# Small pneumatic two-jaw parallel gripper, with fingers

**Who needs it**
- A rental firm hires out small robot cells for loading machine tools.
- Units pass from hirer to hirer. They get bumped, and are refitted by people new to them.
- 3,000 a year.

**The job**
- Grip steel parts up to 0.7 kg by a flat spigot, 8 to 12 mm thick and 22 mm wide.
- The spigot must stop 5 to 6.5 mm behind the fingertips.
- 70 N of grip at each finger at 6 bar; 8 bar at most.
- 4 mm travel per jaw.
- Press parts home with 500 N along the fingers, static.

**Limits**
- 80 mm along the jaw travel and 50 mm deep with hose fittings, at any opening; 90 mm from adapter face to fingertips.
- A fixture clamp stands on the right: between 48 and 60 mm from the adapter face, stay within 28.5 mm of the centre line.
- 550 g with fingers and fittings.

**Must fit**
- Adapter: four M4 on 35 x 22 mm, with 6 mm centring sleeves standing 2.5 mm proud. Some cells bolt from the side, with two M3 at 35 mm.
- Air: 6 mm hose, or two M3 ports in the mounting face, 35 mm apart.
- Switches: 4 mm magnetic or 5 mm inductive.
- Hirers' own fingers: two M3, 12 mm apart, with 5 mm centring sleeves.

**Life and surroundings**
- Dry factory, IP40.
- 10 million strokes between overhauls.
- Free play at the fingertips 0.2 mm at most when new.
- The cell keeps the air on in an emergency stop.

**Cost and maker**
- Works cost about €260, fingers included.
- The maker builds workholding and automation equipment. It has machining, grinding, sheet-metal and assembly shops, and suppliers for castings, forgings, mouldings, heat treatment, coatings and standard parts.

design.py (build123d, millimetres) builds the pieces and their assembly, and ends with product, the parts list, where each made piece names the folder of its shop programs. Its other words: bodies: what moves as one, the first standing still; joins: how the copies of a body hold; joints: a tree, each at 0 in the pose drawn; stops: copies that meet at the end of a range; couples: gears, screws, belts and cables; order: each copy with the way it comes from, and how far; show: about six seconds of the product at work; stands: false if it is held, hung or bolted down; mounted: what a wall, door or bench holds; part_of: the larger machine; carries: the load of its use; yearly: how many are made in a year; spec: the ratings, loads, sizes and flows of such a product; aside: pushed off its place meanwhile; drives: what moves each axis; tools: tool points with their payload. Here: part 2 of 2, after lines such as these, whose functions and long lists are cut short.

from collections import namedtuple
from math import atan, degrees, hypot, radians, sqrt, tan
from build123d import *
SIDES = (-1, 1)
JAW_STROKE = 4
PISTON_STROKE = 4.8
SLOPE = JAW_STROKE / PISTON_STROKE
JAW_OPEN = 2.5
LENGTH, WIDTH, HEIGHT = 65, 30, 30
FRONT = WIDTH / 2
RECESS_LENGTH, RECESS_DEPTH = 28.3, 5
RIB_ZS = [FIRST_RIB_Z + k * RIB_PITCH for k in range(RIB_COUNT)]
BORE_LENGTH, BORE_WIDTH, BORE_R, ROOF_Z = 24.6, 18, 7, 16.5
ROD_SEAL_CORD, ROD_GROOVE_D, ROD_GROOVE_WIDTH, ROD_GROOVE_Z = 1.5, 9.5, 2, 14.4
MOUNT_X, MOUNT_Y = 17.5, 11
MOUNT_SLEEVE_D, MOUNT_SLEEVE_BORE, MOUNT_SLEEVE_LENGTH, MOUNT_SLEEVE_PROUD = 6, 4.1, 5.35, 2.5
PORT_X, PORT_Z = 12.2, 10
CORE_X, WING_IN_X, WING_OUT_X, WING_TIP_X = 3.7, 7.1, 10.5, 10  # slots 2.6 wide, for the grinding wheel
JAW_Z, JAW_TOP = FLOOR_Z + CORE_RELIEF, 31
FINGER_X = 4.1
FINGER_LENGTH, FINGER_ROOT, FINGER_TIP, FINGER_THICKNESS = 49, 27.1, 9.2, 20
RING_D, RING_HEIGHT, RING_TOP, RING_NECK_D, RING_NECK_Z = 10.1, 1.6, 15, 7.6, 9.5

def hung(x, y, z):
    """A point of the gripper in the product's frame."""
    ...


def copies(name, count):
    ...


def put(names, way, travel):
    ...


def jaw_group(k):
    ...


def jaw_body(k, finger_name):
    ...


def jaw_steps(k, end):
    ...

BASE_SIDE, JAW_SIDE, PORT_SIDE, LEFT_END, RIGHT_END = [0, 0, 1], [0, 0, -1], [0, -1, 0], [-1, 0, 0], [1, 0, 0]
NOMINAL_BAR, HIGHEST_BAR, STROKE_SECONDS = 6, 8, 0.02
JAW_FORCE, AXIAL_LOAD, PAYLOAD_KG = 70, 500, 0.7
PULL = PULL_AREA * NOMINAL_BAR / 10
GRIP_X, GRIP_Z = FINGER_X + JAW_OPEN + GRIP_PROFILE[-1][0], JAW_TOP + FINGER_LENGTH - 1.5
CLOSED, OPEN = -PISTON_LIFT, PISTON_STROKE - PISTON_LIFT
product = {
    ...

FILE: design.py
    "bodies": {
        "housing": ["Housing-1"],
        "piston": ["Piston-1", "Wedge hook-1", "Piston seal-1", *copies("Magnet", 2), "Piston screw-1"],
        "left jaw": jaw_body(1, "Left finger-1"),
        "right jaw": jaw_body(2, "Right finger-1"),
    },
    "joins": [
        *[[name, "Piston-1", "glue"] for name in copies("Magnet", 2)],
        ["Label-1", "Housing-1", "glue"],
        # Anaerobic sealant locks these and shuts their threads against the air.
        ["Piston screw-1", "Piston-1", "glue"],
        *[[name, "Housing-1", "glue"] for name in ("Purge plug-1", *copies("Direct port plug", 2))],
        # The sleeves slip into their seats, where the robot's adapter plate shuts them in
        *[[name, "Housing-1", "rests"] for name in copies("Mounting sleeve", 2)],
        # The plugs stand on the shoulders of the switch seats, where the brackets squeeze them
        *[[name, "Housing-1", "rests"] for name in copies("Switch plug", 2)],
    ],
    "joints": [
        {"name": "piston", "type": "slide", "on": "housing", "moves": "piston", "at": hung(0, 0, ROD_GROOVE_Z),
         "axis": JAW_SIDE, "range": [CLOSED, OPEN]},
        *[{"name": name, "type": "slide", "on": "housing", "moves": name, "at": hung(end[0] * MOUNT_X, 0, RIB_ZS[1]),
           "axis": end, "range": [-JAW_OPEN, JAW_STROKE - JAW_OPEN]} for name, end in (("left jaw", LEFT_END), ("right jaw", RIGHT_END))],
    ],
    "stops": [{"joint": "piston", "at": CLOSED, "between": ["Piston-1", "Base cover-1"]},
              {"joint": "piston", "at": OPEN, "between": ["Piston-1", "Housing-1"]}],
    "couples": [{"follows": "left jaw", "drive": "piston", "ratio": SLOPE, "between": ["Base jaw-1", "Wedge hook-1"]},
                {"follows": "right jaw", "drive": "piston", "ratio": SLOPE, "between": ["Base jaw-2", "Wedge hook-1"]}],
    # Supply: air at 2.5 to 8 bar from the cell's 5/2 valve. Port A (left) opens, port B (right) closes. There are no electrics.
    # The wedge doesn't lock itself: the air holds the grip. Greased (friction 0.1), each lip gives about 75 N at 6 bar after seal drag.
    "drives": [{"joint": "piston", "by": ["Housing-1", "Piston-1"], "rated": round(PULL),
                "peak": round(PULL * HIGHEST_BAR / NOMINAL_BAR), "speed": PISTON_STROKE / STROKE_SECONDS, "brake": False}],
    # The tool point lies midway between the lips, and both fingers share its load
    "tools": [{"on": "Right finger-1", "at": hung(0, 0, GRIP_Z), "payload_kg": PAYLOAD_KG}],
    "order": [
        {"put": ["Housing-1"]},
        # Grease: PTFE grease without MoS2 on ribs, guide, wings and hooks; NBR-safe pneumatic grease on cylinder, rod and both rings.
        put(["Rod seal-1"], JAW_SIDE, 25),  # greased; folded through the bore into its groove
        *jaw_steps(1, LEFT_END),
        *jaw_steps(2, RIGHT_END),
        # The greased wedge goes in by three moves. With the jaws drawn clear of its tips, it is lowered until its rod meets the seal,
        # 8.5 above closed (8.2 to 8.8 will do). Each jaw is pushed in until it stops on its wing's slope, with its hooks under the ramp.
        # Pressed home, the wedge then draws both jaws in. The three stand here as one step
        {**put(["Wedge hook-1"], JAW_SIDE, 30),
         "aside": {name: [i * (WING_TIP_X - JAW_OPEN), 0, 0] for k, i in enumerate(SIDES, 1) for name in jaw_group(k)}},
        {"group": "piston", "steps": [{"put": ["Piston-1"]}, put(copies("Magnet", 2), JAW_SIDE, 10), put(["Piston seal-1"], BASE_SIDE, 10)]},
        put(["@piston"], BASE_SIDE, 25),  # greased, magnets toward the switch slots
        put(["Piston screw-1"], BASE_SIDE, 25),  # with sealant, 1.2 Nm: 1.8 kN of preload against 0.3 kN of air
        {"group": "cover", "steps": [{"put": ["Base cover-1"]}, put(["Gasket-1"], JAW_SIDE, 10)]},
        put(["@cover"], BASE_SIDE, 15),
        put(copies("Cover screw", 4), BASE_SIDE, 15),  # with threadlocker, 1.3 Nm
        put(["Cover plate-1"], JAW_SIDE, 10),
        put(copies("Plate screw", 4), JAW_SIDE, 12),  # with threadlocker
        put(copies("Direct port plug", 2), BASE_SIDE, 10),  # with sealant
        put(["Purge plug-1"], PORT_SIDE, 10),  # with sealant
        put(copies("Switch plug", 2), BASE_SIDE, 15),
        put(["Sensor bracket-1"], LEFT_END, 12),
        put(["Bracket screw-1", "Bracket screw-2"], LEFT_END, 15),
        put(["Sensor bracket-2"], RIGHT_END, 12),
        put(["Bracket screw-3", "Bracket screw-4"], RIGHT_END, 15),
        put(["Slot stop-1"], BASE_SIDE, 25),
        put(["Stop screw-1"], PORT_SIDE, 10),  # 0.05 Nm, never over 0.1: its thread is cut in polyamide
        put(["Label-1"], PORT_SIDE, 10),
        *[put([f"Fitting body-{k}", f"Release ring-{k}", f"Fitting seal-{k}"], PORT_SIDE, 15) for k in (1, 2)],
        put(copies("Finger sleeve", 4), JAW_SIDE, 10),
        put(["Left finger-1"], JAW_SIDE, 20),
        put(["Right finger-1"], JAW_SIDE, 60),
        put(copies("Finger screw", 4), JAW_SIDE, 60),  # with threadlocker, 2 Nm
        put(copies("Mounting sleeve", 2), BASE_SIDE, 10),
    ],
    "show": [{"move": {"piston": end}, "seconds": seconds}
             for end, seconds in ((OPEN, 0.8), (CLOSED, 1.2), (CLOSED, 0.8), (OPEN, 1.2), (CLOSED, 1.2), (0, 0.8))],
    "carries": [{"on": ["Left finger-1", "Right finger-1"], "newtons": AXIAL_LOAD}],
    "stands": False,
    "mounted": ["Housing-1"],
    "part_of": "robot arm",
    "spec": {
        "size": [2 * (FINGER_X + JAW_OPEN + FINGER_ROOT), WIDTH + RING_TOP, MOUNT_SLEEVE_PROUD + JAW_TOP + FINGER_LENGTH],
        "grams": 460,
        "mates": [["Housing-1", "M4"], ["Housing-1", "M5"], ["Base jaw-1", "M3"]],
        "ip": 40,
        # Each jaw has half of the piston's pull.
        "work": [{"drive": "piston", "by": "fluid", "out": out, "travel": JAW_STROKE, "newtons": JAW_FORCE, "rated": round(PULL / 2)}
                 for out in ("left jaw", "right jaw")],
        "loads": [{"in": "Housing-1", "bar": HIGHEST_BAR},
                  {"on": "Left finger-1", "newtons": JAW_FORCE, "way": LEFT_END, "at": hung(-GRIP_X, 0, GRIP_Z)},
                  {"on": "Right finger-1", "newtons": JAW_FORCE, "way": RIGHT_END, "at": hung(GRIP_X, 0, GRIP_Z)}],
        "flows": [{"of": "air", "bar": NOMINAL_BAR, "in": hung(-PORT_X, FRONT + 1, PORT_Z), "out": hung(-6, 0, RECESS_DEPTH), "bore": 1},
                  {"of": "air", "bar": NOMINAL_BAR, "in": hung(PORT_X, FRONT + 1, PORT_Z), "out": hung(9, 0, ROOF_Z - 1), "bore": 1}],
    },
}
